**Hand-over after the customer visit: teaching robot car**

The customer moulds small components and sells teaching kits to schools. It wants a robot car chassis kit with two driven wheels, on which pupils of about twelve learn to build, wire and program. Plan for 50,000 kits a year.

The customer winds no motors and cuts no gears. It has no assembly staff for this line, so the kit leaves loose in a bag. Pupils build it with hand tools and a soldering iron.

What the schools ask for:

- It carries 0.5 kg of their own boards and sensors, set down around the middle of the car. These are fixed with M3 screws, and some have bare solder joints underneath.
- The pattern of fixing holes must be able to change from batch to batch without new tooling.
- With that load it does at least 0.5 m/s on a level floor and climbs a ramp of 1 in 12.
- It turns round in a lane 320 mm wide.
- The body and drives stay 15 mm clear of the floor, for cables and carpet edges.
- Ready to run, it fits a storage tray of 240 x 180 mm and weighs no more than 420 g with its cells.
- It runs on 6 V from throwaway cells that any shop sells, for two hours a set. The school buys the cells.
- Pupils must be able to measure travel in steps of 12 mm or finer, with the school's fork-type light barriers, which have a 5 mm gap.
- It must drive straight ahead as first built, before any controller is added. Controllers, motor drivers and sensors are the school's own.
- It will run into walls and table legs at full speed, and must survive that.

It is used indoors, in dry rooms. Pupils lose small screws, so allow for that.

**Design reasoning**

## What the lane, the ramp and the load ask for

I allow 372 g for the car with cells. With 0.5 kg on top it weighs 872 g, or 8.6 N. If the axle carries everything, each wheel takes 4.3 N.

- **Level floor:** with a rolling resistance of 3 %, the drag is 0.26 N.
- **Ramp:** 8.6 / 12 + 0.26 = 0.98 N, or 0.98 / 2 x 0.0325 = 0.016 N m a wheel on 65 mm wheels.

Positions below are from the middle of the drive axle, with x toward the tail.

## Turning on the spot, and where the weight sits

| Question | Chosen | Alternative, and why it loses |
|---|---|---|
| Steering | Two wheels at separate speeds, swivel caster behind | Steered axle: at 113 mm wheelbase and 40 degrees it needs 113 / tan 40 + 81 = 216 mm of radius, too much for a 320 mm lane |
| Third support | 1 inch swivel caster | Fixed skid: cells and payload put (92 x 68 + 500 x 26) / 113.5 = 170 g on it, and 1.7 N at friction 0.3 adds 0.5 N, so the ramp needs 1.5 N; the drives give 1.2 N |
| Deck | Above the gearmotors | Below them: its underside is 18 mm up, too low for a 31.75 mm caster, and the motors fill its top |
| Wheels | 65 mm | 45 mm: the motor brackets reach 13.75 mm below the axle, leaving 8.75 mm of clearance |
| Cells | Four AA | Four AAA: roughly 0.7 Ah at 0.4 A lasts under two hours |

The motors point to the tail and the cells lie behind the axle, at x = 68. This keeps weight on the caster. The holder, 58 mm long, fits between the switch rim at x = 36 and the caster's screw heads at x = 97.75.

## Gearmotors: buy them

Our own gearbox would mean moulds for a case, a shaft and a gear train, plus a bought motor. A stock 48:1 gearmotor with a shaft on both sides gives 200 rpm at 6 V and stalls at 0.08 N m and 1 A. I run it at a quarter of that torque, 0.02 N m. The ramp needs 0.016.

On the level each wheel needs 0.004 N m, which costs 5 % of the speed. That leaves 190 rpm x 204 mm = 0.65 m/s. A 120:1 train would give 80 rpm and 0.27 m/s.

The wheel's middle is 18.8 mm outboard of where the shaft's flats begin. The nylon shaft there sees 4.3 x 18.8 = 81 N mm on a section of about 10 mm³, or 8 MPa. This load reverses at every turn and peaks where the flats end, so the supplier's fatigue strength for the nylon must be compared with it before release.

## Hanging a sideways-bolted gearbox under a flat sheet

The gearbox's two M3 holes run across the car, so each box needs upright faces. Two T-shaped brackets drop through the deck from above, and their heads rest on it. Two M3 x 30 screws clamp the box between them. The box also bears on the deck's underside, which passes the payload straight into it. The screws and the inner bracket hold it against the wheel's overhang, with 4.3 x 28.7 / 10.7 = 12 N.

The stack to the nut's outer face is 26.8 mm, so a 25 mm screw would barely start in the nut. The nuts are 5 mm across flats: the upper one's centre is 2.5 mm below the deck, where a flat just fits and stops it turning.

The inner bracket has a closed slot. The outer one has only an edge notch, because a slot with a 3 mm web would put the deck's edge at y = 55, and the tyre begins at 54.5.

## A deck whose holes can change

A moulded deck needs a new or altered tool for each pattern. Steel of 1 mm would weigh about 148 g against 68 g, taking the car to some 450 g, and would short bare solder joints. Laser-cut acrylic would meet both needs, but it is brittle, and a crash could leave sharp splinters where pupils take hold. So the deck and brackets are routed from 3 mm polycarbonate. The cost is machine time: at 50,000 a year, each minute per kit adds up to 833 hours. Whether that volume can be routed stays open until the cutting time is measured.

A 1.5 mm cutter leaves inner corners with a radius of 0.75 mm. That would jam the square brackets and switch, which have 0.2 mm of play or less on each side, so there the cutter overruns the corners. Where the bumper's wings leave the body the radius is 3 mm, since polycarbonate tears from a sharp notch.

The strip of deck over each gearbox is narrowest at the encoder opening. The moment there is 4.3 x (68 - 22.3) = 196 N mm. If only the strip over the gearbox carries it, 18 mm of section remain: 196 / (18 x 3² / 6) = 7 MPa. On the centreline the same strip has 25.6 mm left for up to 4.3 x 68 = 292 N mm, or 8 MPa. Polycarbonate takes about 14 MPa as a lasting load, though the openings' tight corners raise the stress locally. By how much must still be worked out, and tried on a deck left under load.

The deck is 210 mm long and 100 mm wide between the wheels. Its bumper is 150 mm wide, with slots for sensors.

## Wheels, tyres and counting travel

The hub stands 5.3 mm proud of the rim. A flush hub would drive the rim 4.2 mm into the motor screw heads; this one leaves 1.1 mm. Wheel and disc slip over the shaft with 0.06 mm of play. The flats drive, and a small crush rib on each flat holds.

Twenty slots in a disc on the inner shaft end give 204 / 20 = 10.2 mm a step. A cross-shaped deck opening takes the disc one way and the light barrier the other.

| Piece | Material | Process | What it asks of the shape |
|---|---|---|---|
| Deck, 4 brackets | 3 mm polycarbonate | Routed, 1.5 mm cutter | Flat; all features go through; inner corners rounded or overrun |
| 2 encoder discs | Black ABS | Injection moulded | One flat face; sprue inside the slots |
| 2 rims | Yellow ABS | Injection moulded, two slides | Windows shut off between the halves; slides form the bead seats |
| 2 tyres | Natural rubber | Pressed, four tread segments | Hollow, stripped off the core |
| Gearmotors, caster, standoffs, holder, switch, screws | As supplied | Bought | Deck cut to suit |

Four 12 mm standoffs bring the 31.75 mm caster to the deck's 43.75 mm.

## Six wire ends on the front deck

Each motor has a twin lead 190 mm long. It rises through a 5.3 mm hole and lies in a loop on the front deck. The holder's red lead passes through the rocker switch.

For the first run the three red and three black ends are twisted into two sleeved splices, and both motors run ahead. Later the same six ends go into the school's motor driver. Both motors stalled draw 2 A; the switch is rated 3 A.

## Building and taking apart

1. Stretch the tyres on and push the discs home.
2. Hang the brackets, lift each gearmotor between them and bolt it, heads outward.
3. Fit the caster on its standoffs, then holder and switch. Solder and thread the leads.
4. Push the wheels on last, since they cover the motor screws. Put in the cells.

This takes a cross-head screwdriver, pliers, a wire stripper with a cutter and a soldering iron. Whether pupils of twelve can push the wheels home is to be tried.

To change a motor, pull its wheel first. Six spare M3 x 6 screws, two M3 x 30, two holder screws and five nuts go in the bag.

## Check against the brief

| Target | Verdict |
|---|---|
| 0.5 kg payload | Around the middle, 8 of 14 MPa in the deck; not yet shown for its corners and the nylon shafts; see below for the nose |
| M3 fixing | Met: 44 round holes, four taken by the caster, one by a lead and two blocked by the gearboxes |
| Pattern changes without tooling | Met: the router needs only a new cutting program |
| 0.5 m/s | Met by calculation: 0.65 m/s at 6 V, and above 0.5 down to about 4.7 V |
| Ramp 1 in 12 | Met by calculation: 0.016 of 0.02 N m |
| 320 mm lane | Met: sweeps 276 mm, with the caster wheel outermost |
| 15 mm clearance | Met: 18.75 mm under the brackets |
| Tray 240 x 180 mm | Met: 216.5 x 163 mm |
| 420 g | Met: 372 g estimated |
| 6 V | Met: four 1.5 V cells |
| Two hours | To be tested; 1.5 Ah / 0.4 A suggests over three |
| 12 mm steps | Met: 10.2 mm, and the 2.5 mm disc fits the 5 mm gap, with a light barrier whose beam lies 3 to 6.7 mm below the deck's top; the schools must say if theirs does |
| Straight ahead as built | To be tested; nothing evens out two unequal motors, so if it strays they must be bought in matched pairs |
| Running into walls | Missed so far, as nothing cuts off a blocked motor; the crash itself is to be tested |
| Lost screws | Met: the bag has spares of all three screws and of the nut |

Trade-offs I accept, except where I name a change:

- Only 2.3 mm remains between the bumper's slots, and 1.4 mm between one pair of its holes and the edge. The wheels also stand 6.5 mm outside the bumper on each side. Polycarbonate bends where acrylic would splinter, but such thin webs may still tear, so the crash test must be run on this sheet.
- The outer bracket's head rests on two ledges of 1.0 x 1.1 mm.
- Half a kilogram more than about 19 mm ahead of the axle can lift the caster: (92 x 68 + 31 x 113.5) / 500 = 19.5 mm. The free deck ahead of the switch is centred 29 mm ahead, so the building guide must send heavy boards onto spacers over the cells.
- The caster's fork comes within 8 mm of the floor. It is neither body nor drive, but the customer has yet to say whether its cables and carpet edges allow that.
- The model has no fuse, and any wall can block the motors. A blocked motor draws 1 A until someone switches off, and only the cells themselves limit a short in the pupils' wiring. Before release, self-resetting fuses must be added that cut off both, but their ratings have to be worked out and tried. A motor takes 0.15 + 0.85 x 0.016 / 0.08 = 0.32 A on the ramp, and blocked on cells worn to 4.7 V only 4.7 / 6 = 0.78 A. Such a fuse is sure to trip only at about twice the current that it holds, here 0.64 A. Its own resistance lowers the 0.78 A, and may differ from side to side and pull the car off its line.
- The fixing holes at x = 0, y = 33 lie over the gearboxes and have no room for a nut.

design.py (build123d, millimetres) builds the pieces and their assembly, and ends with product, the parts list, where each made piece names the folder of its shop programs. Its other words: bodies: what moves as one, the first standing still; joins: how the copies of a body hold; joints: a tree, each at 0 in the pose drawn; holds_by: the pair that keeps a setting, or hand, or load; rolls: how it runs on the floor; cables: drawn only; order: each copy with the way it comes from, and how far; show: about six seconds of the product at work; along: threaded on before the wire is fixed; beside: lies by the product; carries: the load of its use; yearly: how many are made in a year; spec: the ratings, loads, sizes and flows of such a product; drives: what moves each axis; tools: tool points with their payload. Part 1 of 2:

FILE: design.py
"""Two-wheel robot car chassis: a polycarbonate deck, two bought 48:1 gearmotors and a swivel caster.

The origin lies on the floor under the middle of the drive axle. The nose points to -x, the left wheel is at -y.
"""

import math

from build123d import *


UP = (Align.CENTER, Align.CENTER, Align.MIN)
DOWN = (Align.CENTER, Align.CENTER, Align.MAX)
FROM_X = (Align.MIN, Align.CENTER)
SIDES = (-1, 1)  # left, right
DRAFT = 0.7
M3 = 3

# Deck
SHEET_T = 3
CUTTER_R, ROOT_R = 0.75, 3  # of the router's cutter, and of the corners where the bumper's wings leave the body
NOSE_X, TAIL_X, BUMPER_X = -79, 131, -44
BODY_W, BUMPER_W = 100, 150
NOSE_CURVE = [(-71.5, 45), (-60.5, 65), (BUMPER_X, BUMPER_W / 2)]  # ends of tangent arcs
TAIL_CURVE = [(128, 33), (123.5, 46), (117, BODY_W / 2)]
SMALL_HOLE, FIXING_HOLE, WIRE_HOLE = 3.1, 3.5, 5.3
SMALL_HOLES = [(-75, 7), (-67.2, 48), (-63.3, 53.8), (-59.4, 59.6), (-60.3, 24.7)]
ODD_HOLE = (-49.2, -53.8)  # in the left wing only
EDGE_HOLE_Y = 46
FIXING_HOLES = [(-35, 42.5), (-29.3, 40.5), (-22, 24.5), (0, 11.5), (0, 33), (113.3, 20), (124.4, 27.2), (126, 6.8),
                *[(x, EDGE_HOLE_Y) for x in (41, 46.2, 57, 70.7, 118.4)]]
CENTRE_HOLE_PITCH = 14.7
LEAD_HOLE_X, LEAD_HOLE_Y = 32, 14.5
WIRE_HOLES = [(-17, 33.6), (LEAD_HOLE_X, LEAD_HOLE_Y), (62.6, 37.6)]
SERVO_HOLE_X, SERVO_HOLE_D = -48.5, 19.5
SENSOR_SLOT_W = 4.2
FRONT_SLOT_X, FRONT_SLOT_L = -66.3, 66
WING_SLOT_AT, WING_SLOT_L, WING_SLOT_ANGLE = (-57.6, 50.3), 34.5, 59
WINDOW_PITCH, WINDOW_W = 8, 4.7
FRONT_WINDOW_AT, FRONT_WINDOW_L = (-43.8, 33), 8
REAR_WINDOW_AT, REAR_WINDOW_L = (85.2, 40.7), 9
CROSS_Y, CROSS_ALONG, CROSS_ACROSS = 22.3, (19.5, 6.5), (6, 14.5)
BRACKET_SLOT, NOTCH_L = (11.6, 3.3), 13
SWITCH_X, SWITCH_CUT, SWITCH_RELIEF = 28.5, (13.2, 9), (14.2, 5.5)  # KCD11 rocker switch
HOLDER_X, HOLDER_SLOT_Y, HOLDER_SLOT = 68, 19.2, (14.5, 3.8)
CASTER_X, CASTER_HOLES = 113.5, (24, 31)

# T-bracket
BRACKET_L, STEM_W, HEAD_W, HEAD_H = 33.5, 11.2, 15, 5.5
BRACKET_R, BRACKET_HOLE, BRACKET_OBLONG = 2, 3.6, 5.5

# Fits
PLAY = 0.2  # of moulded running fits
SLIP = 0.06  # of the sockets that are pushed on the output shaft by hand
CRUSH, CRUSH_RIB_R = 0.1, 0.25  # a rib on each flat makes such a socket 0.2 tight across the two
LEAD_IN, LEAD_IN_ANGLE = 0.3, 40

# TT gear motor 48:1, bought complete; its gears and windings are not drawn. z is the output's axis, the motor lies at +x, the halves part at z = 0.
BOX_FRONT, BOX_REAR, BOX_W, HALF_T = -11.2, 26.3, 22.5, 9.2
BOX_FRONT_R, BOX_REAR_R, BOX_EDGE_R, SEAM = 4, 0.8, 0.5, 0.15
NECK_END, NECK_D, NECK_FLATS = 37.7, 22.3, 17.2
LUG_L, LUG_W, LUG_T, LUG_R, LUG_HOLE_X, LUG_HOLE = 5.8, 5.4, 1.5, 1.5, -14.3, 3
MOUNT_X, MOUNT_PITCH, MOUNT_HOLE = 20.5, 17.5, 3.2  # TT mounting holes, for M3
PAD_X, PAD_D, PAD_H, MOUNT_PAD_W = 19.5, 11, 0.4, 6
PEG_X, PEG_D, PEG_H = 11, 4, 2
BEARING_D, BEARING_RING_H = 8, 0.5
HOOK_X, HOOK_POST, HOOK_NOSE, HOOK_W, HOOK_GAP, HOOK_TOP = 31.5, 1.8, 1.4, 4, 1.05, 10.8
HOOK_WINDOW = (1.7, 4.4)
CASE_SCREW_AT, CASE_SCREW_RECESS = (24, 9), (3.1, 1.6)
CASE_SCREW_D, CASE_SCREW_L, CASE_SCREW_HEAD = 1.7, 12, (2.9, 1.3)
CORNER_HOLE_D, NOSE_HOLE_AT, NOSE_HOLE_D, CORNER_HOLE_DEPTH, GATE_DIMPLE = 2, (-8.8, 8.8), 1.5, 3, (1.6, 0.3)
SHAFT_D, SHAFT_FLATS, SHAFT_END, FLATS_FROM, SHAFT_END_HOLE = 5.4, 3.7, 18.4, 9.9, (1.8, 7)  # TT output shaft

# Its motor, size 130. z runs back from its front face; its flats face y.
MOTOR_X = 25  # the motor's front face
MOTOR_D, MOTOR_FLATS, MOTOR_L, CAN_L, CAN_T = 20.1, 15.1, 25, 20.3, 0.5
CAP_BOSS, CAP_EDGE_R, CAP_BOSS_R = (10, 2.2), 1.2, 0.6
CAP_KEY_W, CAP_KEY_Z, CAP_GROOVE = 4.4, 18, (2.6, 1.5)
ROTOR_SHAFT_D, ROTOR_SHAFT_TAIL = 2, 28
BRUSH_Z, BRUSH_W, BRUSH_T, TAG_ROOT, TAG_END, TAG_HOLE_X, TAG_HOLE = 22.3, 2, 0.3, (3.2, 2), 7.4, 6.3, 1

# Its strap
STRAP_T, STRAP_W, STRAP_HOLE = 0.9, 6, 3
STRAP_TIP_X, STRAP_EYE_L, STRAP_EYE_W, STRAP_WINDOW, STRAP_TAB = 28.3, 10, 8.5, (4.5, 4.4), (1.6, 3, 2.6)
STRAP_STRETCH = 0.4  # drawn this far into the motor's rear boss, and as far into each hook
STRAP_BACK = MOTOR_X + MOTOR_L + CAP_BOSS[1] - STRAP_STRETCH

# Encoder disc
DISC_D, DISC_T, DISC_SLOTS, DISC_SLOT, DISC_SLOT_R = 25.5, 2.5, 20, (3.8, 1.2), 9.4

# Wheel. z is its axis and points outward from its middle plane.
RIM_D, RIM_W, BARREL_BORE, FLANGE_T = 50, 26, 45, 1.2
BARREL_D, BEAD_RIB_D, BEAD_RIB_Z, BEAD_RIB_T = 48, 51, 8.6, 1.2
LIP_D, LEDGE_BORE, LEDGE_Z, LEDGE_T = 47.4, 41, 8.6, 1.4
SPOKES, STAR_Z, STAR_TOP, STAR_TIP_TOP = 5, 9.4, 12, 11.4
STAR_TIP_R, STAR_TIP_W, STAR_ROOT_R, STAR_FILLET, DIMPLE_R = 23, 4, 9.5, 5, 15.5
DISH_D, DISH_FLOOR_D, DISH_Z, DISH_WALL, CAP_D, CAP_Z, STUD_D, STUD_R = 17, 13.4, 8.4, 1.6, 9.4, 11, 1.1, 5.8
HUB_END, HUB_TIP_D, HUB_ROOT_D, HUB_BLEND, SOCKET_DEPTH = -18.3, 8.2, 9.4, 1, 8
HUB_CORE_D = 3.3
RIB_T, RIB_LOW, RIB_HIGH = 1.25, 2.5, 7
TYRE_D, TYRE_W, SIDEWALL_BULGE_R, SIDEWALL_Z, TREAD_H = 65, 27, 27, 13, 0.7
TYRE_WALL, BEAD_GRIP = 1.9, 0.6
BLOCKS, BLOCK_L, BLOCK_SKEW, MIDDLE_ROW, SHOULDER_ROW = 24, 5.4, 3, (0.8, 5.9), (7.4, 12)

# Swivel caster, 1 inch. z = 0 is the plate's top, and the wheel trails at +x.
CASTER_T, PLATE_R, PLATE_HOLLOW, PLATE_HOLE = 1, 4, 1.8, 3.8
RACE_R, RACE_HALF_W, RACE_DEPTH, PLATE_DISH_R = 10.3, 2.1, 0.9, 14.6
BALL_D, BALLS = 2.5, 22
KING_D, KING_HEAD = 5, (7.6, 1.2)
CROWN_R, SKIRT_Z, JOGGLE_Z, FORK_W, EYE_R = 13.5, -7, -11.5, 19, 4.5
TRAIL, ROLLER_D, ROLLER_W, ROLLER_HUB_D, AXLE_D, AXLE_HEAD = 11.5, 25, 13, 8, 4, (7.5, 1.2)
STANDOFF_L, STANDOFF_AF = 12, 4.8

# Holder for four IEC LR6 (AA) cells. They lie along x; the terminal wall is at -x.
HOLDER_L, HOLDER_W, HOLDER_H, HOLDER_WALL, HOLDER_FLOOR, HOLDER_CORNER = 58, 62, 16, 1.4, 1.5, 7
BAY_PITCH, DIVIDER_T, DIVIDER_H, SIDE_T, GRIP_L, GRIP_H, GRIP_LIP = 15.2, 0.5, 6, 0.9, 22, 12.6, 0.9
OUTLINE_DEPTH, FLOOR_MARK, FLOOR_MARK_X = 0.15, (5.5, 0.3), 21
CELL_D, CELL_L, CELL_PIP = 14.3, 50.3, (5.1, 1.2)
CELL_Z = HOLDER_FLOOR + CELL_D / 2
EYELET_D, EYELET_HEAD, EYELET_RECESS = 2, (4.6, 0.6), (6.4, 0.5)
SPRING_WIRE, SPRING_BASE_R, SPRING_TIP_R, SPRING_TURNS, SPRING_FREE = 0.6, 3.8, 2.4, 4, 13
BAY_END = HOLDER_L / 2 - HOLDER_WALL
SPRING_FITTED = 2 * BAY_END - EYELET_HEAD[1] - CELL_L
BAYS = [((1.5 - k) * BAY_PITCH, 1 if k % 2 else -1) for k in range(4)]  # y, and the end at which the plus pole lies

# Rocker switch, KCD11. z = 0 is the underside of its rim.
SWITCH_RIM, SWITCH_BODY, SWITCH_TAB, SWITCH_TAB_PITCH, ROCKER_TILT = (15, 10.5, 1.5), (12.8, 8.6, 10.5), (0.5, 2.6, 5), 4.8, 11
SWITCH_NOTCH, SWITCH_TAB_HOLE = (2.4, 2.5), 1.4
SWITCH_BOW, SWITCH_PANEL, SWITCH_PANEL_Z = (0.5, 4, 7.5), (9.5, 3.6, 0.15), -5
SWITCH_WELL, SWITCH_TAB_ROOT = 3.5, 5.5
SWITCH_TABS = [(0, 0), (SWITCH_TAB_PITCH, 0)]  # the common terminal, and the switched one

# Screws, nuts and leads
PAN_HEAD, LONG_SCREW_L = (5.5, 2), 30  # JIS B 1111
FLANGE_HEAD, FLANGE_DOME, SHORT_SCREW_L = (7.5, 0.7), (5.4, 1.65), 6  # DIN 967
SUNK_HEAD_D, SUNK_SCREW_L = 5, 8
NUT_AF, NUT_H = 5, 2  # M3, small pattern
LEAD_D = 1.3
SPLICE_X, SPLICE_Y, SLEEVE_D, SLEEVE_L = -10, 3, 3.4, 12
SLACK_X, SLACK_Y, SLACK_R = -42, 23, 12  # the loop in which each motor's twin lead lies on the deck
SHORT_HEAD_H = FLANGE_HEAD[1] + FLANGE_DOME[1]
SPARE_SCREWS, SPARE_NUTS, SPARE_SCREWS_AT, SPARE_NUTS_AT, SPARE_PITCH = 6, 5, (112, -72), (78, -72), 10
SPARE_PAIR, SPARE_MOTOR_SCREWS_AT, SPARE_HOLDER_SCREWS_AT = 2, (112, 72), (78, 72)

# Where the units sit
AXLE_Z = TYRE_D / 2
DECK_Z = AXLE_Z + BOX_W / 2
DECK_TOP = DECK_Z + SHEET_T
DRIVE_Y = 39.3
INNER_BRACKET_Y = DRIVE_Y - HALF_T - SHEET_T / 2
OUTER_BRACKET_Y = DRIVE_Y + HALF_T + PAD_H + SHEET_T / 2
WHEEL_Z = SHAFT_END - SOCKET_DEPTH - HUB_END  # along the output shaft
CASTER_Z = DECK_Z - STANDOFF_L
ROLLER_Z = ROLLER_D / 2 - CASTER_Z
BALL_Z = -CASTER_T - BALL_D / 2
FORK_TOP = BALL_Z - BALL_D / 2 + RACE_DEPTH


def both_sides(points):
    return [(x, side * y) for x, y in points for side in SIDES]


def polar(radius, angle):
    return radius * math.cos(angle), radius * math.sin(angle)


def flatted(diameter, flats):
    """A circle with two flats, which face y."""
    with BuildSketch() as outline:
        Circle(diameter / 2)
        Rectangle(diameter + 1, flats, mode=Mode.INTERSECT)
    return outline.sketch


# ---------------------------------------------------------------- deck and brackets

def deck_outline():
    notch_y = OUTER_BRACKET_Y - SHEET_T / 2
    with BuildSketch() as outline:
        with BuildLine():
            for start, curve in ((NOSE_X, NOSE_CURVE), (TAIL_X, TAIL_CURVE)):
                point, tangent = (start, 0), (0, 1)
                for end in curve:
                    arc = TangentArc(point, end, tangent=tangent)
                    point, tangent = end, arc % 1
            Polyline(NOSE_CURVE[-1], (BUMPER_X, BODY_W / 2), TAIL_CURVE[-1])
            mirror(about=Plane.XZ)
        make_face()
        for side in SIDES:
            fillet(outline.vertices().sort_by_distance((BUMPER_X, side * BODY_W / 2, 0))[0], ROOT_R)
        with Locations(*both_sides([(MOUNT_X, notch_y + SHEET_T / 2)])):
            RectangleRounded(NOTCH_L, SHEET_T, CUTTER_R, mode=Mode.SUBTRACT)  # notches for the outer brackets
    return outline.sketch


def make_deck():
    with BuildPart() as deck:
        with BuildSketch():
            add(deck_outline())
            with Locations(*both_sides(SMALL_HOLES), ODD_HOLE):
                Circle(SMALL_HOLE / 2, mode=Mode.SUBTRACT)
            with Locations(*both_sides(FIXING_HOLES)):
                Circle(FIXING_HOLE / 2, mode=Mode.SUBTRACT)
            with GridLocations(CENTRE_HOLE_PITCH, 0, 3, 1):
                Circle(FIXING_HOLE / 2, mode=Mode.SUBTRACT)
            with Locations((CASTER_X, 0)), GridLocations(*CASTER_HOLES, 2, 2):
                Circle(FIXING_HOLE / 2, mode=Mode.SUBTRACT)
            with Locations(*both_sides(WIRE_HOLES)):
                Circle(WIRE_HOLE / 2, mode=Mode.SUBTRACT)
            with Locations((SERVO_HOLE_X, 0)):
                Circle(SERVO_HOLE_D / 2, mode=Mode.SUBTRACT)
            with Locations((FRONT_SLOT_X, 0)):
                SlotOverall(FRONT_SLOT_L, SENSOR_SLOT_W, rotation=90, mode=Mode.SUBTRACT)
            for side in SIDES:
                with Locations((WING_SLOT_AT[0], side * WING_SLOT_AT[1])):
                    SlotOverall(WING_SLOT_L, SENSOR_SLOT_W, rotation=side * WING_SLOT_ANGLE, mode=Mode.SUBTRACT)
            with Locations(*both_sides([FRONT_WINDOW_AT])), GridLocations(0, WINDOW_PITCH, 1, 3):
                RectangleRounded(FRONT_WINDOW_L, WINDOW_W, CUTTER_R, mode=Mode.SUBTRACT)
            with Locations(*both_sides([REAR_WINDOW_AT])), GridLocations(WINDOW_PITCH, 0, 3, 1):
                RectangleRounded(WINDOW_W, REAR_WINDOW_L, CUTTER_R, mode=Mode.SUBTRACT)
            with Locations(*both_sides([(0, CROSS_Y)])):  # for the encoder discs
                RectangleRounded(*CROSS_ALONG, CUTTER_R, mode=Mode.SUBTRACT)
            with Locations((SWITCH_X, 0)):  # for the switch's snap springs
                RectangleRounded(*SWITCH_RELIEF, CUTTER_R, mode=Mode.SUBTRACT)
            seats = ((both_sides([(0, CROSS_Y)]), CROSS_ACROSS), (both_sides([(MOUNT_X, INNER_BRACKET_Y)]), BRACKET_SLOT), ([(SWITCH_X, 0)], SWITCH_CUT))
            for places, (length, width) in seats:  # for the discs' readers, the inner brackets and the switch, which are square
                with Locations(*places):
                    Rectangle(length, width, mode=Mode.SUBTRACT)
                    with GridLocations(length - CUTTER_R, width - CUTTER_R, 2, 2):  # the cutter overruns each corner
                        Circle(CUTTER_R, mode=Mode.SUBTRACT)
            with Locations(*both_sides([(HOLDER_X, HOLDER_SLOT_Y)])):
                SlotOverall(*HOLDER_SLOT, rotation=90, mode=Mode.SUBTRACT)
        extrude(amount=SHEET_T)
    return deck.part


def make_bracket():
    """The head's shoulders lie on y = 0 and bear on the deck's top."""
    stem_l = BRACKET_L - HEAD_H
    with BuildPart() as bracket:
        with BuildSketch() as outline:
            Rectangle(HEAD_W, HEAD_H, align=(Align.CENTER, Align.MIN))
            Rectangle(STEM_W, stem_l, align=(Align.CENTER, Align.MAX))
            levels = outline.vertices().group_by(Axis.Y)
            fillet(levels[0] + levels[-1], BRACKET_R)
            with Locations((0, -0.8 * CUTTER_R)), GridLocations(STEM_W, 0, 2, 1):  # the cutter overruns the inner corners, so that the shoulders seat
                Circle(CUTTER_R, mode=Mode.SUBTRACT)
            with Locations((0, AXLE_Z - DECK_TOP + MOUNT_PITCH / 2)):
                SlotOverall(BRACKET_OBLONG, BRACKET_HOLE, rotation=90, mode=Mode.SUBTRACT)
            with Locations((0, AXLE_Z - DECK_TOP - MOUNT_PITCH / 2)):
                Circle(BRACKET_HOLE / 2, mode=Mode.SUBTRACT)
        extrude(amount=SHEET_T)
    return bracket.part


# ---------------------------------------------------------------- gearmotor (bought)

def gearbox_half():
    """What case and cover share: body, neck, motor pocket, nose lug and strap hook."""
    flat_z = NECK_FLATS / 2
    with BuildPart() as half:
        with BuildSketch() as outline:
            with Locations((BOX_FRONT, 0)):
                Rectangle(BOX_REAR - BOX_FRONT, BOX_W, align=FROM_X)
            fillet(outline.vertices().group_by(Axis.X)[0], BOX_FRONT_R)
            fillet(outline.vertices().group_by(Axis.X)[-1], BOX_REAR_R)
        extrude(amount=HALF_T, taper=DRAFT)
        fillet(half.faces().sort_by(Axis.Z)[-1].edges(), BOX_EDGE_R)
        chamfer(half.faces().sort_by(Axis.Z)[0].edges(), SEAM)
        with BuildSketch(Plane.YZ.offset(MOTOR_X)) as neck:
            add(flatted(NECK_D, NECK_FLATS))
            split(bisect_by=Plane.ZX)
            chamfer(neck.vertices().group_by(Axis.Y)[0], SEAM)
        extrude(amount=NECK_END - MOTOR_X)
        with BuildSketch(Plane.XY.offset(SEAM)), Locations((BOX_FRONT - LUG_L, 0)):
            RectangleRounded(LUG_L + 2 * LUG_R, LUG_W, LUG_R, align=FROM_X)
        extrude(amount=LUG_T - SEAM)
        with BuildSketch(Plane.XZ):
            Polygon((HOOK_X, flat_z), (HOOK_X + HOOK_POST, flat_z), (HOOK_X + HOOK_POST / 2, HOOK_TOP), (HOOK_X - HOOK_NOSE, HOOK_TOP),
                    (HOOK_X - HOOK_NOSE, flat_z + HOOK_GAP), (HOOK_X, flat_z + HOOK_GAP), align=None)
        extrude(amount=HOOK_W / 2, both=True)
        with BuildSketch(Plane.YZ.offset(MOTOR_X)):  # the motor's pocket
            add(flatted(MOTOR_D + PLAY, MOTOR_FLATS + PLAY))
        extrude(amount=MOTOR_L, mode=Mode.SUBTRACT)
        with Locations((HOOK_X, 0, flat_z)):  # the window under the hook
            Box(*HOOK_WINDOW, flat_z, align=(Align.MAX, Align.CENTER, Align.MAX), mode=Mode.SUBTRACT)
        with Locations((LUG_HOLE_X, 0)):
            Hole(LUG_HOLE / 2)
    return half.part


def gearbox_bores():
    """For the output shaft and the two mounting screws."""
    with BuildPart() as bores:
        Cylinder((SHAFT_D + PLAY) / 2, SHAFT_END, align=UP)
        with Locations(*both_sides([(MOUNT_X, MOUNT_PITCH / 2)])):
            Cylinder(MOUNT_HOLE / 2, SHAFT_END, align=UP)
    return bores.part


def make_gearbox_case():
    """The wheel side."""
    recess_d, recess_depth = CASE_SCREW_RECESS
    with BuildPart() as case:
        add(gearbox_half())
        with Locations((0, 0, HALF_T)):
            Cylinder(BEARING_D / 2, BEARING_RING_H, align=UP)
        with BuildSketch(Plane.XY.offset(HALF_T)):  # pads on which the outer bracket bears
            with Locations((PAD_X, 0)):
                Circle(PAD_D / 2)
            with Locations((MOUNT_X, 0)):
                Rectangle(MOUNT_PAD_W, MOUNT_PITCH + 1)
        extrude(amount=PAD_H)
        with Locations((PEG_X, 0, HALF_T)):
            Cylinder(PEG_D / 2, PEG_H, align=UP)
        fillet(case.faces().sort_by(Axis.Z)[-1].edges(), BOX_EDGE_R)
        add(gearbox_bores(), mode=Mode.SUBTRACT)
        with Locations((0, 0, HALF_T + PAD_H)), Locations(*both_sides([CASE_SCREW_AT])):
            CounterBoreHole(CASE_SCREW_D / 2, recess_d / 2, recess_depth + PAD_H)
    return case.part


def make_gearbox_cover():
    """The encoder side, with a small hole in each corner."""
    dimple_d, dimple_depth = GATE_DIMPLE
    with BuildPart() as cover:
        add(gearbox_half())
        add(gearbox_bores(), mode=Mode.SUBTRACT)
        with Locations((0, 0, HALF_T)):
            with Locations(*both_sides([CASE_SCREW_AT])):
                CounterBoreHole(CASE_SCREW_D / 2, CORNER_HOLE_D / 2, CORNER_HOLE_DEPTH)
            with Locations(*both_sides([NOSE_HOLE_AT])):
                Hole(NOSE_HOLE_D / 2, CORNER_HOLE_DEPTH)
            with Locations((MOUNT_X, 0)):
                Hole(dimple_d / 2, dimple_depth)
    return cover.part


def make_output_shaft():
    """Runs through the gearbox, with two flats and a screw hole at each end."""
    hole_d, hole_depth = SHAFT_END_HOLE
    with BuildPart() as shaft:
        Cylinder(SHAFT_D / 2, 2 * SHAFT_END)
        with BuildSketch(Plane.YZ), GridLocations(SHAFT_FLATS + SHAFT_D, FLATS_FROM + SHAFT_END, 2, 2):
            Rectangle(SHAFT_D, SHAFT_END - FLATS_FROM)
        extrude(amount=SHAFT_D, both=True, mode=Mode.SUBTRACT)
        ends = shaft.edges().group_by(Axis.Z)
        chamfer(ends[0] + ends[-1], LEAD_IN)
        with Locations(*[(0, 0, end * (SHAFT_END - hole_depth / 2)) for end in SIDES]):
            Cylinder(hole_d / 2, hole_depth, mode=Mode.SUBTRACT)
    return shaft.part


def cap_keys():
    """The end cap's two keys, which lie in notches of the can."""
    with BuildPart() as keys:
        with BuildSketch(Plane.XY.offset(CAP_KEY_Z)):
            Circle(MOTOR_D / 2)
            Circle(MOTOR_D / 2 - CAP_GROOVE[1] - CAN_T, mode=Mode.SUBTRACT)
            Rectangle(MOTOR_D + 1, CAP_KEY_W, mode=Mode.INTERSECT)
        extrude(amount=CAN_L - CAP_KEY_Z)
    return keys.part


def cap_grooves(start):
    """A groove along each key, from start to the rear."""
    groove_w, groove_depth = CAP_GROOVE
    with BuildPart() as grooves:
        with BuildSketch(Plane.XY.offset(start)), GridLocations(MOTOR_D, 0, 2, 1):
            RectangleRounded(2 * groove_depth, groove_w, CAN_T)
        extrude(amount=MOTOR_L - start)
    return grooves.part


def make_motor_can():
    with BuildPart() as can:
        extrude(flatted(MOTOR_D, MOTOR_FLATS), amount=CAN_L)
        fillet(can.faces().sort_by(Axis.Z)[0].edges(), 0.9)
        add(cap_keys(), mode=Mode.SUBTRACT)
        add((cap_keys() & cap_grooves(CAP_KEY_Z)) - cap_grooves(CAP_KEY_Z + CAN_T))  # two tabs, bent into the end cap's grooves
        Cylinder(ROTOR_SHAFT_D / 2, ROTOR_SHAFT_TAIL, align=UP)  # the rotor's tail, drawn at rest
        chamfer(can.edges().group_by(Axis.Z)[-1], 0.2)
    return can.part


def make_motor_cap():
    (boss_d, boss_h), (root_x, root_depth) = CAP_BOSS, TAG_ROOT
    with BuildPart() as cap:
        with BuildSketch(Plane.XY.offset(CAN_L)):
            add(flatted(MOTOR_D, MOTOR_FLATS))
        extrude(amount=MOTOR_L - CAN_L)
        fillet(cap.faces().sort_by(Axis.Z)[-1].edges(), CAP_EDGE_R)
        with Locations((0, 0, MOTOR_L)):
            Cylinder(boss_d / 2, boss_h, align=UP)
        fillet(cap.faces().sort_by(Axis.Z)[-1].edges(), CAP_BOSS_R)
        add(cap_keys())
        add(cap_grooves(CAP_KEY_Z), mode=Mode.SUBTRACT)
        Cylinder(ROTOR_SHAFT_D / 2 + 0.02, ROTOR_SHAFT_TAIL, align=UP, mode=Mode.SUBTRACT)
        with Locations((0, -MOTOR_FLATS / 2, BRUSH_Z)), GridLocations(2 * root_x + BRUSH_T, 0, 2, 1):
            Box(BRUSH_T, 2 * root_depth, BRUSH_W, mode=Mode.SUBTRACT)  # slits that hold the brushes
    return cap.part


def make_motor_brush():
    """A brush's outer end, which is folded over beside the strap as the solder tag."""
    (inner, depth), flat = TAG_ROOT, -MOTOR_FLATS / 2
    with BuildPart() as brush:
        with BuildSketch():
            Polygon((inner, flat + depth), (inner, flat - BRUSH_T), (TAG_END, flat - BRUSH_T), (TAG_END, flat), (inner + BRUSH_T, flat), (inner + BRUSH_T, flat + depth), align=None)
        extrude(amount=BRUSH_W / 2, both=True)
        chamfer(brush.edges().filter_by(Axis.Y).group_by(Axis.X)[-1], BRUSH_W / 4)
        with Locations(Location((TAG_HOLE_X, flat, 0), (90, 0, 0))):
            Cylinder(TAG_HOLE / 2, 3 * BRUSH_T, mode=Mode.SUBTRACT)
    return brush.part


def strap_room():
    """What the taut strap encloses: it runs straight from the neck to the end cap's corner, and on to the rear boss."""
    corners = (((MOTOR_X + MOTOR_L, MOTOR_FLATS / 2), CAP_EDGE_R), ((STRAP_BACK, CAP_BOSS[0] / 2), CAP_BOSS_R))
    with BuildSketch() as room:
        with Locations((MOTOR_X, 0)):
            Rectangle(NECK_END - MOTOR_X, NECK_FLATS, align=FROM_X)
        for (x, z), radius in corners:
            with Locations(*both_sides([(x - radius, z - radius)])):
                Circle(radius)
        make_hull()
    return room.sketch


def make_strap():
    """Hooks on both flats of the neck and pulls the motor home. A curled tab at one end unhooks it."""
    tab_l, tab_w, tab_h = STRAP_TAB
    room = strap_room()
    with BuildPart() as strap:
        with BuildSketch(Plane.XZ):
            offset(room, STRAP_T)
            add(room, mode=Mode.SUBTRACT)
        extrude(amount=STRAP_EYE_W, both=True)
        with BuildSketch():
            eye_end = STRAP_TIP_X + STRAP_EYE_L
            edge = [(STRAP_TIP_X, STRAP_EYE_W / 2), (eye_end - 2, STRAP_EYE_W / 2), (eye_end + 1, STRAP_W / 2), (STRAP_BACK + 2, STRAP_W / 2)]
            Polygon(*[(x, -y) for x, y in edge], *edge[::-1], align=None)
            with Locations((HOOK_X + STRAP_STRETCH, 0)):
                Rectangle(*STRAP_WINDOW, align=FROM_X, mode=Mode.SUBTRACT)
        extrude(amount=NECK_FLATS, both=True, mode=Mode.INTERSECT)
        with BuildSketch(Plane.XZ), Locations((STRAP_TIP_X, -NECK_FLATS / 2 - tab_h)):
            Ellipse(tab_l, tab_h)
            Ellipse(tab_l - STRAP_T, tab_h - STRAP_T, mode=Mode.SUBTRACT)
            Rectangle(tab_l, tab_h, align=(Align.MAX, Align.MIN), mode=Mode.INTERSECT)
        extrude(amount=tab_w / 2, both=True)
        with Locations(Plane.YZ.offset(STRAP_BACK)):
            Cylinder(STRAP_HOLE / 2, 3 * STRAP_T, mode=Mode.SUBTRACT)
    return strap.part


# ---------------------------------------------------------------- encoder disc and wheel

def shaft_seat(mouth_z, end_z):
    """A socket for the TT output shaft, with a lead-in. It slips over the shaft, whose flats drive it; only a rib on each flat is tight."""
    outline = flatted(SHAFT_D + SLIP, SHAFT_FLATS + SLIP)
    entry = math.copysign(LEAD_IN, end_z - mouth_z)
    with BuildPart() as seat:
        with BuildSketch(Plane.XY.offset(mouth_z + entry)):
            add(outline)
            with Locations(*both_sides([(0, SHAFT_FLATS / 2 + CRUSH_RIB_R - CRUSH)])):
                Circle(CRUSH_RIB_R, mode=Mode.SUBTRACT)
        extrude(amount=end_z - mouth_z - entry)
        with BuildSketch(Plane.XY.offset(mouth_z + entry)):
            add(outline)
        extrude(amount=-entry, taper=-LEAD_IN_ANGLE)
    return seat.part


def make_encoder_disc():
    with BuildPart() as disc:
        with BuildSketch():
            Circle(DISC_D / 2)
            with PolarLocations(DISC_SLOT_R, DISC_SLOTS):
                RectangleRounded(*DISC_SLOT, 0.3, mode=Mode.SUBTRACT)
        extrude(amount=DISC_T)
        add(shaft_seat(DISC_T, 0), mode=Mode.SUBTRACT)
    return disc.part


def star_outline():
    step = 2 * math.pi / SPOKES
    tip = math.asin(STAR_TIP_W / 2 / STAR_TIP_R)
    corners = [polar(radius, k * step + turn) for k in range(SPOKES) for radius, turn in ((STAR_TIP_R, -tip), (STAR_TIP_R, tip), (STAR_ROOT_R, step / 2))]
    with BuildSketch() as star:
        Polygon(*corners, align=None)
        fillet(star.vertices().sort_by_distance((0, 0, 0))[:SPOKES], STAR_FILLET)
    return star.sketch


def dish_outline():
    """Half the section of the dished centre, from outside."""
    return [(0, DISH_Z), (DISH_FLOOR_D / 2, DISH_Z), (DISH_D / 2, STAR_TOP), (DISH_D / 2, RIM_W / 2), (0, RIM_W / 2)]


def make_rim():
    face, bore, barrel = RIM_W / 2, BARREL_BORE / 2, BARREL_D / 2
    dish_back = DISH_Z - DISH_WALL
    with BuildPart() as rim:
        with BuildSketch(Plane.YZ.offset(DISH_FLOOR_D / 2)):  # a rib behind each spoke
            with Locations((0, STAR_Z)):
                Trapezoid(RIB_T, RIB_HIGH, 90 - 2 * DRAFT, rotation=180, align=(Align.CENTER, Align.MIN))
        rib = extrude(amount=STAR_TIP_R - DISH_FLOOR_D / 2, mode=Mode.PRIVATE)
        with PolarLocations(0, SPOKES):
            add(rib)
        with BuildSketch(Plane.XZ):
            with BuildLine():
                edge = TangentArc((DIMPLE_R, STAR_Z - RIB_LOW), (bore, STAR_Z - RIB_HIGH), tangent=(1, 0))
                Polyline(edge @ 1, (bore, -face), (0, -face), (0, STAR_Z - RIB_LOW), edge @ 0)
            make_face()
        revolve(axis=Axis.Z, mode=Mode.SUBTRACT)
        with BuildSketch(Plane.XY.offset(STAR_Z)):
            add(star_outline())
        extrude(amount=STAR_TOP - STAR_Z, taper=3)
        with BuildSketch(Plane.XZ):  # the spokes fall toward their tips
            Polygon((DISH_D / 2, STAR_TOP), (barrel, STAR_TIP_TOP), (barrel, face), (DISH_D / 2, face), align=None)
        revolve(axis=Axis.Z, mode=Mode.SUBTRACT)
        with BuildSketch(Plane.XZ) as section:
            seat = [(barrel, BEAD_RIB_Z - BEAD_RIB_T / 2 - 0.2), (BEAD_RIB_D / 2, BEAD_RIB_Z - BEAD_RIB_T / 2), (BEAD_RIB_D / 2, BEAD_RIB_Z + BEAD_RIB_T / 2),
                    (barrel, BEAD_RIB_Z + BEAD_RIB_T / 2 + 0.2), (barrel, face - FLANGE_T - 0.2), (RIM_D / 2, face - FLANGE_T), (RIM_D / 2, face)]
            Polygon(*[(r, -z) for r, z in seat[::-1]], *seat,  # barrel, with a bead seat at each side
                    (LIP_D / 2 + 0.5, face), (LIP_D / 2, face - 0.5), (bore + 0.4, face - 0.8), (bore - 0.2, STAR_TIP_TOP), (bore - 0.3, LEDGE_Z + LEDGE_T),
                    (LEDGE_BORE / 2, LEDGE_Z + LEDGE_T), (LEDGE_BORE / 2, LEDGE_Z), (bore - 0.2, LEDGE_Z), (bore + 0.1, 0.5 - face), (bore + 0.6, -face), align=None)
            Polygon((0, HUB_END), (HUB_TIP_D / 2, HUB_END), (HUB_ROOT_D / 2, dish_back), (DISH_FLOOR_D / 2 + 1, dish_back), (DISH_D / 2 + 0.5, STAR_Z), (0, STAR_Z), align=None)  # hub
            fillet(section.vertices().sort_by_distance((HUB_ROOT_D / 2, dish_back, 0))[0], HUB_BLEND)
        revolve(axis=Axis.Z)
        with BuildSketch(Plane.XZ):
            Polygon(*dish_outline(), align=None)
        revolve(axis=Axis.Z, mode=Mode.SUBTRACT)
        with BuildSketch(Plane.XY.offset(DISH_Z)):
            Circle(CAP_D / 2)
        cap = extrude(amount=CAP_Z - DISH_Z, taper=5)
        fillet(cap.faces().sort_by(Axis.Z)[-1].edges(), 0.6)
        with Locations((0, 0, DISH_Z)), PolarLocations(STUD_R, SPOKES):
            Cylinder(STUD_D / 2, STUD_D, align=UP)
        with Locations((0, 0, STAR_TOP)), PolarLocations(DIMPLE_R, SPOKES):
            Hole(STUD_D / 2, 0.6)
        chamfer(rim.faces().sort_by(Axis.Z)[0].edges(), LEAD_IN)
        add(shaft_seat(HUB_END, HUB_END + SOCKET_DEPTH), mode=Mode.SUBTRACT)
        with BuildSketch(Plane.XY.offset(HUB_END + SOCKET_DEPTH)):
            Circle(HUB_CORE_D / 2)
        extrude(amount=CAP_Z - DISH_WALL - HUB_END - SOCKET_DEPTH, taper=DRAFT, mode=Mode.SUBTRACT)
    return rim.part


def tread_blocks():
    """One pitch of the tread, on +y: a chevron of two blocks between two square shoulder blocks."""
    (near, far), (inner, outer) = MIDDLE_ROW, SHOULDER_ROW
    with BuildPart() as blocks:
        Sphere(TYRE_D / 2)
        Sphere(TYRE_D / 2 - 2 * TREAD_H, mode=Mode.SUBTRACT)
        with BuildSketch(Plane.XZ):
            Polygon((-BLOCK_L / 2, near), (BLOCK_L / 2, near), (BLOCK_L / 2 + BLOCK_SKEW, far), (BLOCK_SKEW - BLOCK_L / 2, far), align=None)
            with Locations((BLOCK_SKEW / 4, inner)):
                Rectangle(BLOCK_L, outer - inner, align=(Align.CENTER, Align.MIN))
            mirror(about=Plane.XZ)
        extrude(amount=-TYRE_D, mode=Mode.INTERSECT)
    return blocks.part


def make_tyre():
    """A hollow shell with a spherical crown, whose beads are stretched into the rim's seats."""
    face, crown_r, inner_z = RIM_W / 2, TYRE_D / 2 - TREAD_H, SIDEWALL_Z - TYRE_WALL
    lining_r = crown_r - TYRE_WALL
    crown_angle, lining_angle = math.degrees(math.asin(SIDEWALL_Z / crown_r)), math.degrees(math.asin(inner_z / lining_r))
    bead_r, bead_z = BARREL_D / 2 - BEAD_GRIP, BEAD_RIB_Z + BEAD_RIB_T / 2 + 0.3
    with BuildPart() as tyre:
        with BuildSketch(Plane.XZ):
            with BuildLine():
                crown = CenterArc((0, 0), crown_r, -crown_angle, 2 * crown_angle)
                lining = CenterArc((0, 0), lining_r, -lining_angle, 2 * lining_angle)
                sidewall = ThreePointArc(crown @ 1, (SIDEWALL_BULGE_R, TYRE_W / 2), (RIM_D / 2, face))
                bead = Polyline(sidewall @ 1, (RIM_D / 2, face - FLANGE_T), (bead_r, face - FLANGE_T - 0.2), (bead_r, bead_z),
                                (BEAD_RIB_D / 2, bead_z), (BEAD_RIB_D / 2 + 1, inner_z), lining @ 1)
                mirror([sidewall, bead], about=Plane.XZ)
            make_face()
        revolve(axis=Axis.Z)
        blocks = tread_blocks()
        with PolarLocations(0, BLOCKS):
            add(blocks)
    return tyre.part


# ---------------------------------------------------------------- caster (bought)

def make_caster_plate():
    x, y = (pitch / 2 for pitch in CASTER_HOLES)
    with BuildPart() as plate:
        with BuildSketch() as outline:
            Rectangle(2 * (x + PLATE_R), 2 * (y + PLATE_R))
            hollow_r = (x * x + PLATE_HOLLOW ** 2) / (2 * PLATE_HOLLOW)
            with Locations(*both_sides([(0, y + PLATE_R - PLATE_HOLLOW + hollow_r)])):
                Circle(hollow_r, mode=Mode.SUBTRACT)
            corners = outline.vertices().group_by(Axis.X)
            fillet(corners[0] + corners[-1], PLATE_R - 0.2)
            Circle(PLATE_DISH_R, mode=Mode.SUBTRACT)
            with GridLocations(*CASTER_HOLES, 2, 2):
                Circle(PLATE_HOLE / 2, mode=Mode.SUBTRACT)
        extrude(amount=-CASTER_T)
        with BuildSketch(Plane.XZ):  # pressed centre with the upper race
            with BuildLine():
                for z in (0, -CASTER_T):
                    low = z - RACE_DEPTH
                    race = ThreePointArc((RACE_R - RACE_HALF_W, low), (RACE_R, z), (RACE_R + RACE_HALF_W, low))
                    Polyline((KING_D / 2, z - RACE_DEPTH / 2), (KING_D, z - RACE_DEPTH / 2), (KING_D + 1, low), race @ 0)
                    Polyline(race @ 1, (PLATE_DISH_R - 1.4, low), (PLATE_DISH_R, z))
                Line((PLATE_DISH_R, 0), (PLATE_DISH_R, -CASTER_T))
                Line((KING_D / 2, -RACE_DEPTH / 2), (KING_D / 2, -RACE_DEPTH / 2 - CASTER_T))
            make_face()
        revolve(axis=Axis.Z)
    return plate.part


def fork_body(inset):
    """The fork's outside, or with an inset the room within it: a round crown whose sides step in to two flat legs."""
    crown_r, leg_y, bottom = CROWN_R - inset, FORK_W / 2 - inset, ROLLER_Z - 2 * EYE_R
    with BuildPart() as body:
        with Locations((0, 0, FORK_TOP - inset)):
            Cylinder(crown_r, FORK_TOP - bottom, align=DOWN)
            fillet(body.edges().group_by(Axis.Z)[-1], 1.6 - inset)
            Box(TRAIL + 2 * EYE_R + inset, 2 * leg_y, FORK_TOP - bottom, align=(Align.MIN, Align.CENTER, Align.MAX))
        with BuildSketch(Plane.YZ):
            drop = inset / 2
            edge = [(leg_y, bottom), (leg_y, JOGGLE_Z + drop), (crown_r + 0.2, SKIRT_Z + drop), (crown_r + 0.2, 0)]
            Polygon(*edge, *[(-y, z) for y, z in edge[::-1]], align=None)
        extrude(amount=3 * CROWN_R, both=True, mode=Mode.INTERSECT)
    return body.part


def make_caster_fork():
    with BuildPart() as fork:
        add(fork_body(0))
        add(fork_body(CASTER_T), mode=Mode.SUBTRACT)
        with BuildSketch(Plane.XZ):
            with Locations((TRAIL, ROLLER_Z)):
                Circle(EYE_R)
            front, rear = (Vector(TRAIL, ROLLER_Z) + Vector(polar(EYE_R, math.radians(angle))) for angle in (225, 15))
            Polygon((-CROWN_R - 1, 0), (-CROWN_R - 1, SKIRT_Z + 1), (-CROWN_R / 2, SKIRT_Z + 1), front, rear, (TRAIL, FORK_TOP), (TRAIL, 0), align=None)
            with Locations((TRAIL, ROLLER_Z)):
                Circle(AXLE_D / 2, mode=Mode.SUBTRACT)
        extrude(amount=2 * CROWN_R, both=True, mode=Mode.INTERSECT)
        with BuildSketch(Plane.XZ):  # lower race
            with BuildLine():
                under = FORK_TOP - CASTER_T
                bead = ThreePointArc((RACE_R - RACE_HALF_W, under), (RACE_R, under - RACE_DEPTH), (RACE_R + RACE_HALF_W, under))
                Line(bead @ 1, bead @ 0)
            make_face()
        revolve(axis=Axis.Z)
        with Locations((0, 0, BALL_Z + 0.1)):
            Torus(RACE_R, BALL_D / 2 + 0.12, mode=Mode.SUBTRACT)
        Hole(KING_D / 2 + 0.1)
    return fork.part


def make_rivet(diameter, grip, head):
    """A rivet as set, with a head at each end; its grip runs from z = 0 upward."""
    head_d, head_h = head
    with BuildPart() as rivet:
        Cylinder(head_d / 2, head_h, align=DOWN)
        Cylinder(diameter / 2, grip, align=UP)
        with Locations((0, 0, grip)):
            Cylinder(head_d / 2, head_h, align=UP)
        ends = rivet.edges().group_by(Axis.Z)
        fillet(ends[0] + ends[-1], 0.6 * head_h)
    return rivet.part


def make_caster_wheel():
    with BuildPart() as wheel:
        Cylinder(ROLLER_D / 2, ROLLER_W)
        fillet(wheel.edges().filter_by(GeomType.CIRCLE), 1.5)
        Cylinder(ROLLER_HUB_D / 2, FORK_W - 2 * CASTER_T - 2 * PLAY)
        Hole((AXLE_D + PLAY) / 2)
    return wheel.part


def make_ball():
    with BuildPart() as ball:
        Sphere(BALL_D / 2)
    return ball.part


def make_standoff():
    with BuildPart() as standoff:
        Cylinder(0.59 * STANDOFF_AF, STANDOFF_L, align=UP)
        chamfer(standoff.edges().filter_by(GeomType.CIRCLE), 0.4)
        with BuildSketch():
            RegularPolygon(STANDOFF_AF / 2, 6, major_radius=False)
        extrude(amount=STANDOFF_L, mode=Mode.INTERSECT)
        Hole(M3 / 2)
    return standoff.part


# ---------------------------------------------------------------- holder, cells and switch (bought)

def make_holder_tray():
    recess_d, recess_depth = EYELET_RECESS
    with BuildPart() as tray:
        with BuildSketch(Plane.YZ) as end_wall:
            Rectangle(HOLDER_W, HOLDER_H, align=(Align.CENTER, Align.MIN))
            fillet(end_wall.vertices().group_by(Axis.Y)[-1], HOLDER_CORNER)
        extrude(amount=HOLDER_L / 2, both=True)
        with Locations((0, 0, HOLDER_FLOOR)):
            Box(2 * BAY_END, HOLDER_W - 2 * SIDE_T, HOLDER_H, align=UP, mode=Mode.SUBTRACT)
            with GridLocations(0, BAY_PITCH, 1, 3):
                Box(2 * BAY_END, DIVIDER_T, DIVIDER_H, align=UP)
        with Locations((0, 0, CELL_Z + 0.5)), GridLocations(BAY_END + GRIP_L / 2, 0, 2, 1):  # the side walls stand high only in the middle
            Box(BAY_END - GRIP_L / 2, HOLDER_W + 1, HOLDER_H, align=UP, mode=Mode.SUBTRACT)
        with Locations((0, 0, GRIP_H)):
            Box(2 * BAY_END, HOLDER_W + 1, HOLDER_H, align=UP, mode=Mode.SUBTRACT)
        with BuildSketch(Plane.YZ), GridLocations(BAY_PITCH, 0, len(BAYS) + 1, 1):  # the walls' raised middles end in lips that snap over the cells
            lip = [(DIVIDER_T / 2, HOLDER_FLOOR), (DIVIDER_T / 2, CELL_Z + 1), (GRIP_LIP, GRIP_H - 0.7), (DIVIDER_T / 2, GRIP_H)]
            Polygon(*lip, *[(-y, z) for y, z in lip[::-1]], align=None)
        extrude(amount=GRIP_L / 2, both=True)
        Box(HOLDER_L, HOLDER_W, HOLDER_H, align=UP, mode=Mode.INTERSECT)
        with BuildSketch(Plane.XY.offset(HOLDER_FLOOR)):  # a sunk cell outline shows each bay's polarity
            for y, plus in BAYS:
                with Locations((0, y)):
                    Rectangle(22, 9)
                with Locations((12 * plus, y)):
                    Rectangle(2, 4.5)
        extrude(amount=-OUTLINE_DEPTH, mode=Mode.SUBTRACT)
        with BuildSketch(Plane.XY.offset(HOLDER_FLOOR)):  # round marks of the ejectors and the gate
            with Locations(*[(end * FLOOR_MARK_X, BAYS[k][0]) for k in (0, 2, 3) for end in SIDES], (0, BAYS[1][0])):
                Circle(FLOOR_MARK[0] / 2)
        extrude(amount=-FLOOR_MARK[1], mode=Mode.SUBTRACT)
        for end in SIDES:
            with Locations(*[Location((end * HOLDER_L / 2, y, CELL_Z), (0, end * 90, 0)) for y, _ in BAYS]):
                CounterBoreHole(EYELET_D / 2, recess_d / 2, recess_depth, HOLDER_WALL)
        with BuildSketch(Plane.YZ.offset(-HOLDER_L / 2)):  # lead holes and slot in the terminal wall
            with Locations((BAY_PITCH, CELL_Z)), GridLocations(0, 3.6, 1, 3):
                Circle(1.1)
            with Locations((0, CELL_Z - 1)):
                Rectangle(2.6, 7)
        extrude(amount=HOLDER_WALL, mode=Mode.SUBTRACT)
        with Locations(*[(0, BAYS[k][0], HOLDER_FLOOR - OUTLINE_DEPTH) for k in (0, -1)]):
            CounterSinkHole(M3 / 2 + 0.1, SUNK_HEAD_D / 2, counter_sink_angle=90)
    return tray.part


def make_eyelet():
    """Riveted through an end wall, whose inner face is z = 0; the head touches the cell."""
    head_d, head_h = EYELET_HEAD
    grip = HOLDER_WALL - EYELET_RECESS[1]
    with BuildPart() as eyelet:
        Cylinder(head_d / 2, head_h, align=UP)
        Cylinder(EYELET_D / 2, grip, align=DOWN)
        with Locations((0, 0, -grip)):
            Cylinder(head_d / 2 - 0.5, EYELET_RECESS[1], align=DOWN)
        ends = eyelet.edges().group_by(Axis.Z)
        fillet(ends[0] + ends[-1], 0.3)
        Hole(EYELET_D / 4)
    return eyelet.part


def cell_spring(link):
    """A conical spring, SPRING_FREE long and drawn pressed by its cell.

    The tail of a link spring runs along the wall to the next bay's eyelet; the end spring's curls in to its own.
    """
    wire_r, eyelet_r, quarters = SPRING_WIRE / 2, EYELET_HEAD[0] / 2, 4 * SPRING_TURNS
    start = math.acos(SPRING_BASE_R / (BAY_PITCH - eyelet_r))
    coil = [(*polar(SPRING_BASE_R + (SPRING_TIP_R - SPRING_BASE_R) * k / quarters, start + k * math.pi / 2),
             wire_r + (SPRING_FITTED - SPRING_WIRE) * (1 - math.cos(math.pi * k / quarters)) / 2) for k in range(quarters + 1)]
    with BuildPart() as spring:
        with BuildLine() as path:
            if link:
                tail = Line((BAY_PITCH - eyelet_r, 0, wire_r), coil[0])
            else:
                tail = TangentArc((*polar(eyelet_r + wire_r, start - math.pi), wire_r), coil[0], tangent=(*polar(1, start - math.pi / 2), 0))
            arc = tail
            for point in coil[1:]:
                arc = TangentArc(arc @ 1, point, tangent=arc % 1)
        with BuildSketch(Plane(tail @ 0, z_dir=tail % 0)):
            Circle(wire_r)
        sweep(path=path.line)
    return spring.part


def make_link_spring():
    return cell_spring(link=True)


def make_end_spring():
    return cell_spring(link=False)


def make_cell():
    pip_d, pip_h = CELL_PIP
    with BuildPart() as cell:
        Cylinder(CELL_D / 2, CELL_L - pip_h, align=UP)
        chamfer(cell.edges().filter_by(GeomType.CIRCLE), 0.4)
        Cylinder(pip_d / 2, CELL_L, align=UP)
    return cell.part


def make_switch_housing():
    (rim_l, rim_w, rim_t), (body_l, body_w, depth) = SWITCH_RIM, SWITCH_BODY
    (bow_t, bow_w, bow_l), (panel_l, panel_h, panel_depth) = SWITCH_BOW, SWITCH_PANEL
    with BuildPart() as housing:
        Box(rim_l, rim_w, rim_t, align=UP)
        fillet(housing.edges().filter_by(Axis.Z), 0.8)
        chamfer(housing.faces().sort_by(Axis.Z)[-1].edges(), 0.5)
        Box(body_l, body_w, depth, align=DOWN)
        with BuildSketch(Plane.XZ):  # snap springs, open bows that catch under the deck
            end, catch = body_l / 2, SWITCH_RELIEF[0] / 2
            bow = [(end, 0), (end, -bow_l), (catch + 0.4, -SHEET_T - 0.6), (catch, -SHEET_T)]
            Polygon(*bow, align=None)
            Polygon(*[(x - bow_t, z) for x, z in bow], align=None, mode=Mode.SUBTRACT)
            mirror(about=Plane.YZ)
        extrude(amount=bow_w / 2, both=True)
        with Locations((0, 0, SWITCH_PANEL_Z)), GridLocations(0, body_w, 1, 2):  # a sunk panel on each side
            Box(panel_l, 2 * panel_depth, panel_h, mode=Mode.SUBTRACT)
        with Locations((0, 0, -SWITCH_WELL)):
            Box(body_l - 1.6, body_w - 1.8, depth, align=UP, mode=Mode.SUBTRACT)  # well for the rocker
        with Locations(Location((0, 0, rim_t / 2 - 1), (90, 0, 0))):
            Cylinder(0.65, body_w, mode=Mode.SUBTRACT)
        with Locations((0, 0, -depth)):
            with GridLocations(SWITCH_TAB_PITCH, 0, 3, 1):
                Box(SWITCH_NOTCH[0], body_w, SWITCH_NOTCH[1], align=UP, mode=Mode.SUBTRACT)
            with Locations(*SWITCH_TABS):
                Box(*SWITCH_TAB[:2], SWITCH_TAB_ROOT, align=UP, mode=Mode.SUBTRACT)
    return housing.part


def make_switch_tab():
    """A solder terminal; z = 0 is the housing's bottom."""
    thickness, width, length = SWITCH_TAB
    with BuildPart() as tab:
        with BuildSketch(Plane.YZ) as outline:
            with Locations((0, -length)):
                Rectangle(width, length + SWITCH_TAB_ROOT, align=(Align.CENTER, Align.MIN))
            chamfer(outline.vertices().group_by(Axis.Y)[0], 0.5)
            with Locations((0, width / 2 - length)):
                Circle(SWITCH_TAB_HOLE / 2, mode=Mode.SUBTRACT)
        extrude(amount=thickness / 2, both=True)
    return tab.part


def make_switch_rocker():
    """Built level about its pivot."""
    radius, face = SWITCH_BODY[0] / 2 - 1, 2
    rise = face + radius * math.tan(math.radians(ROCKER_TILT))
    with BuildPart() as rocker:
        with BuildSketch(Plane.XZ):
            Circle(radius)
            Polygon((0, face), (-radius, rise), (-radius, -1.5), (radius, -1.5), (radius, rise), align=None, mode=Mode.INTERSECT)
        extrude(amount=SWITCH_BODY[1] / 2 - 1.05, both=True)
        Cylinder(0.6, SWITCH_BODY[1] - 0.2, rotation=(90, 0, 0))
    return rocker.part


# ---------------------------------------------------------------- screws and nuts (bought)

def cross_recess(diameter, top):
    with BuildPart() as recess:
        with BuildSketch(Plane.XY.offset(top)):
            Rectangle(diameter, diameter / 4)
            Rectangle(diameter / 4, diameter)
        extrude(amount=-diameter / 2)
        with Locations((0, 0, top)):
            Cone(diameter / 5, diameter / 2 + 0.1, diameter / 2, align=DOWN, mode=Mode.INTERSECT)
    return recess.part


def make_pan_screw(diameter, length, head, flange=None):
    head_d, head_h = head
    seat = flange[1] if flange else 0
    with BuildPart() as screw:
        Cylinder(head_d / 2, seat + head_h, align=UP)
        fillet(screw.edges().group_by(Axis.Z)[-1], 0.6 * head_h)
        if flange:
            Cylinder(flange[0] / 2, seat, align=UP)
        Cylinder(diameter / 2, length, align=DOWN)
        chamfer(screw.edges().group_by(Axis.Z)[0], 0.12 * diameter)
        add(cross_recess(diameter, seat + head_h), mode=Mode.SUBTRACT)
    return screw.part


def make_countersunk_screw():
    with BuildPart() as screw:
        Cone(M3 / 2, SUNK_HEAD_D / 2, (SUNK_HEAD_D - M3) / 2, align=DOWN)
        Cylinder(M3 / 2, SUNK_SCREW_L, align=DOWN)
        chamfer(screw.edges().group_by(Axis.Z)[0], 0.35)
        add(cross_recess(M3 - 0.4, 0), mode=Mode.SUBTRACT)
    return screw.part


def make_nut():
    with BuildPart() as nut:
        Cylinder(0.59 * NUT_AF, NUT_H, align=UP)
        chamfer(nut.edges().filter_by(GeomType.CIRCLE), 0.45)
        with BuildSketch():
            RegularPolygon(NUT_AF / 2, 6, major_radius=False)
        extrude(amount=NUT_H, mode=Mode.INTERSECT)
        Hole(M3 / 2)
    return nut.part


# ---------------------------------------------------------------- assembly

FLIP = Rot(180, 0, 0)
DRIVES = [Location((0, side * DRIVE_Y, AXLE_Z), (-side * 90, 0, 0)) for side in SIDES]  # two like gearmotors, their pegs outward
MOTORS = [drive * Location(Plane((MOTOR_X, 0, 0), x_dir=(0, 1, 0), z_dir=(1, 0, 0))) for drive in DRIVES]
MOUNTS = [drive * Pos(MOUNT_X, way * MOUNT_PITCH / 2) for drive in DRIVES for way in SIDES]
CASTER = Pos(CASTER_X, 0, CASTER_Z)

POSTS = [CASTER * place for place in GridLocations(*CASTER_HOLES, 2, 2)]
HOLDER = Pos(HOLDER_X, 0, DECK_TOP)
HOLDER_SCREWS = [HOLDER * Pos(0, BAYS[k][0]) for k in (0, -1)]
SWITCH = Pos(SWITCH_X, 0, DECK_TOP)
ROCKER_Z = SWITCH_RIM[2] / 2 - 1
TAB_HOLE_Z = DECK_TOP - SWITCH_BODY[2] - SWITCH_TAB[2] + SWITCH_TAB[1] / 2
KING_Z = FORK_TOP - CASTER_T - 0.1


def on_end_wall(y, end, tail=1):
    """A place on the inside of one of the holder's end walls: z points into the bay, x along the wall."""
    return HOLDER * Location(Plane((end * BAY_END, y, CELL_Z), x_dir=(0, tail, 0), z_dir=(-end, 0, 0)))


if __name__ == "__main__":
    deck, bracket, disc, rim, tyre = make_deck(), make_bracket(), make_encoder_disc(), make_rim(), make_tyre()
    case, cover, output_shaft, strap = make_gearbox_case(), make_gearbox_cover(), make_output_shaft(), make_strap()
    can, cap, brush = make_motor_can(), make_motor_cap(), make_motor_brush()
    ball, standoff, cell, eyelet, link_spring = make_ball(), make_standoff(), make_cell(), make_eyelet(), make_link_spring()
    case_screw = make_pan_screw(CASE_SCREW_D, CASE_SCREW_L, CASE_SCREW_HEAD)
    long_screw = make_pan_screw(M3, LONG_SCREW_L, PAN_HEAD)
    short_screw = make_pan_screw(M3, SHORT_SCREW_L, FLANGE_DOME, FLANGE_HEAD)
    sunk_screw, nut, switch_tab = make_countersunk_screw(), make_nut(), make_switch_tab()
    assembly = Compound(children=[
        Pos(0, 0, DECK_Z) * deck,  # Deck-1
        *[Location((MOUNT_X, side * y + SHEET_T / 2, DECK_TOP), (90, 0, 0)) * bracket for side in SIDES for y in (INNER_BRACKET_Y, OUTER_BRACKET_Y)],  # Bracket
        *[drive * case for drive in DRIVES],  # Gearbox case
        *[drive * FLIP * cover for drive in DRIVES],  # Gearbox cover
        *[drive * Pos(x, y, HALF_T - CASE_SCREW_RECESS[1]) * case_screw for drive in DRIVES for x, y in both_sides([CASE_SCREW_AT])],  # Case screw
        *[drive * output_shaft for drive in DRIVES],  # Output shaft
        *[drive * strap for drive in DRIVES],  # Motor strap
        *[motor * can for motor in MOTORS],  # Motor can
        *[motor * cap for motor in MOTORS],  # Motor end cap
        *[motor * Location((0, 0, BRUSH_Z), (0, turn, 0)) * brush for motor in MOTORS for turn in (0, 180)],  # Motor brush
        *[drive * Pos(0, 0, -SHAFT_END) * disc for drive in DRIVES],  # Encoder disc
        *[drive * Pos(0, 0, WHEEL_Z) * rim for drive in DRIVES],  # Rim
        *[drive * Pos(0, 0, WHEEL_Z) * tyre for drive in DRIVES],  # Tyre
        *[mount * Pos(0, 0, HALF_T + PAD_H + SHEET_T) * long_screw for mount in MOUNTS],  # Motor screw
        *[mount * Pos(0, 0, -HALF_T - SHEET_T - NUT_H) * nut for mount in MOUNTS],  # Nut
        CASTER * make_caster_plate(),  # Caster plate-1
        CASTER * Pos(0, 0, KING_Z) * make_rivet(KING_D, -RACE_DEPTH / 2 - KING_Z, KING_HEAD),  # Caster king pin-1
        *[CASTER * Pos(0, 0, BALL_Z) * place * ball for place in PolarLocations(RACE_R, BALLS)],  # Caster ball
        CASTER * make_caster_fork(),  # Caster fork-1
        CASTER * Location((TRAIL, FORK_W / 2, ROLLER_Z), (90, 0, 0)) * make_rivet(AXLE_D, FORK_W, AXLE_HEAD),  # Caster axle-1
        CASTER * Location((TRAIL, 0, ROLLER_Z), (90, 0, 0)) * make_caster_wheel(),  # Caster wheel-1
        *[post * standoff for post in POSTS],  # Standoff
        *[post * Pos(0, 0, -CASTER_T) * FLIP * short_screw for post in POSTS],  # Caster screw
        *[post * Pos(0, 0, STANDOFF_L + SHEET_T) * short_screw for post in POSTS],  # Caster screw
        HOLDER * make_holder_tray(),  # Holder tray-1
        *[on_end_wall(y, plus) * eyelet for y, plus in BAYS],  # Holder eyelet
        on_end_wall(BAYS[-1][0], -1) * eyelet,  # Holder eyelet-5
        *[on_end_wall(y, -plus, tail=-1) * link_spring for y, plus in BAYS[:-1]],  # Holder link spring
        on_end_wall(BAYS[-1][0], -1) * make_end_spring(),  # Holder end spring-1
        *[on_end_wall(y, -plus) * Pos(0, 0, SPRING_FITTED) * cell for y, plus in BAYS],  # Cell
        *[place * Pos(0, 0, HOLDER_FLOOR - OUTLINE_DEPTH) * sunk_screw for place in HOLDER_SCREWS],  # Holder screw
        *[place * Pos(0, 0, -SHEET_T - NUT_H) * nut for place in HOLDER_SCREWS],  # Nut
        SWITCH * make_switch_housing(),  # Switch housing-1
        *[SWITCH * Pos(x, y, -SWITCH_BODY[2]) * switch_tab for x, y in SWITCH_TABS],  # Switch tab
        SWITCH * Location((0, 0, ROCKER_Z), (0, -ROCKER_TILT, 0)) * make_switch_rocker(),  # Switch rocker-1
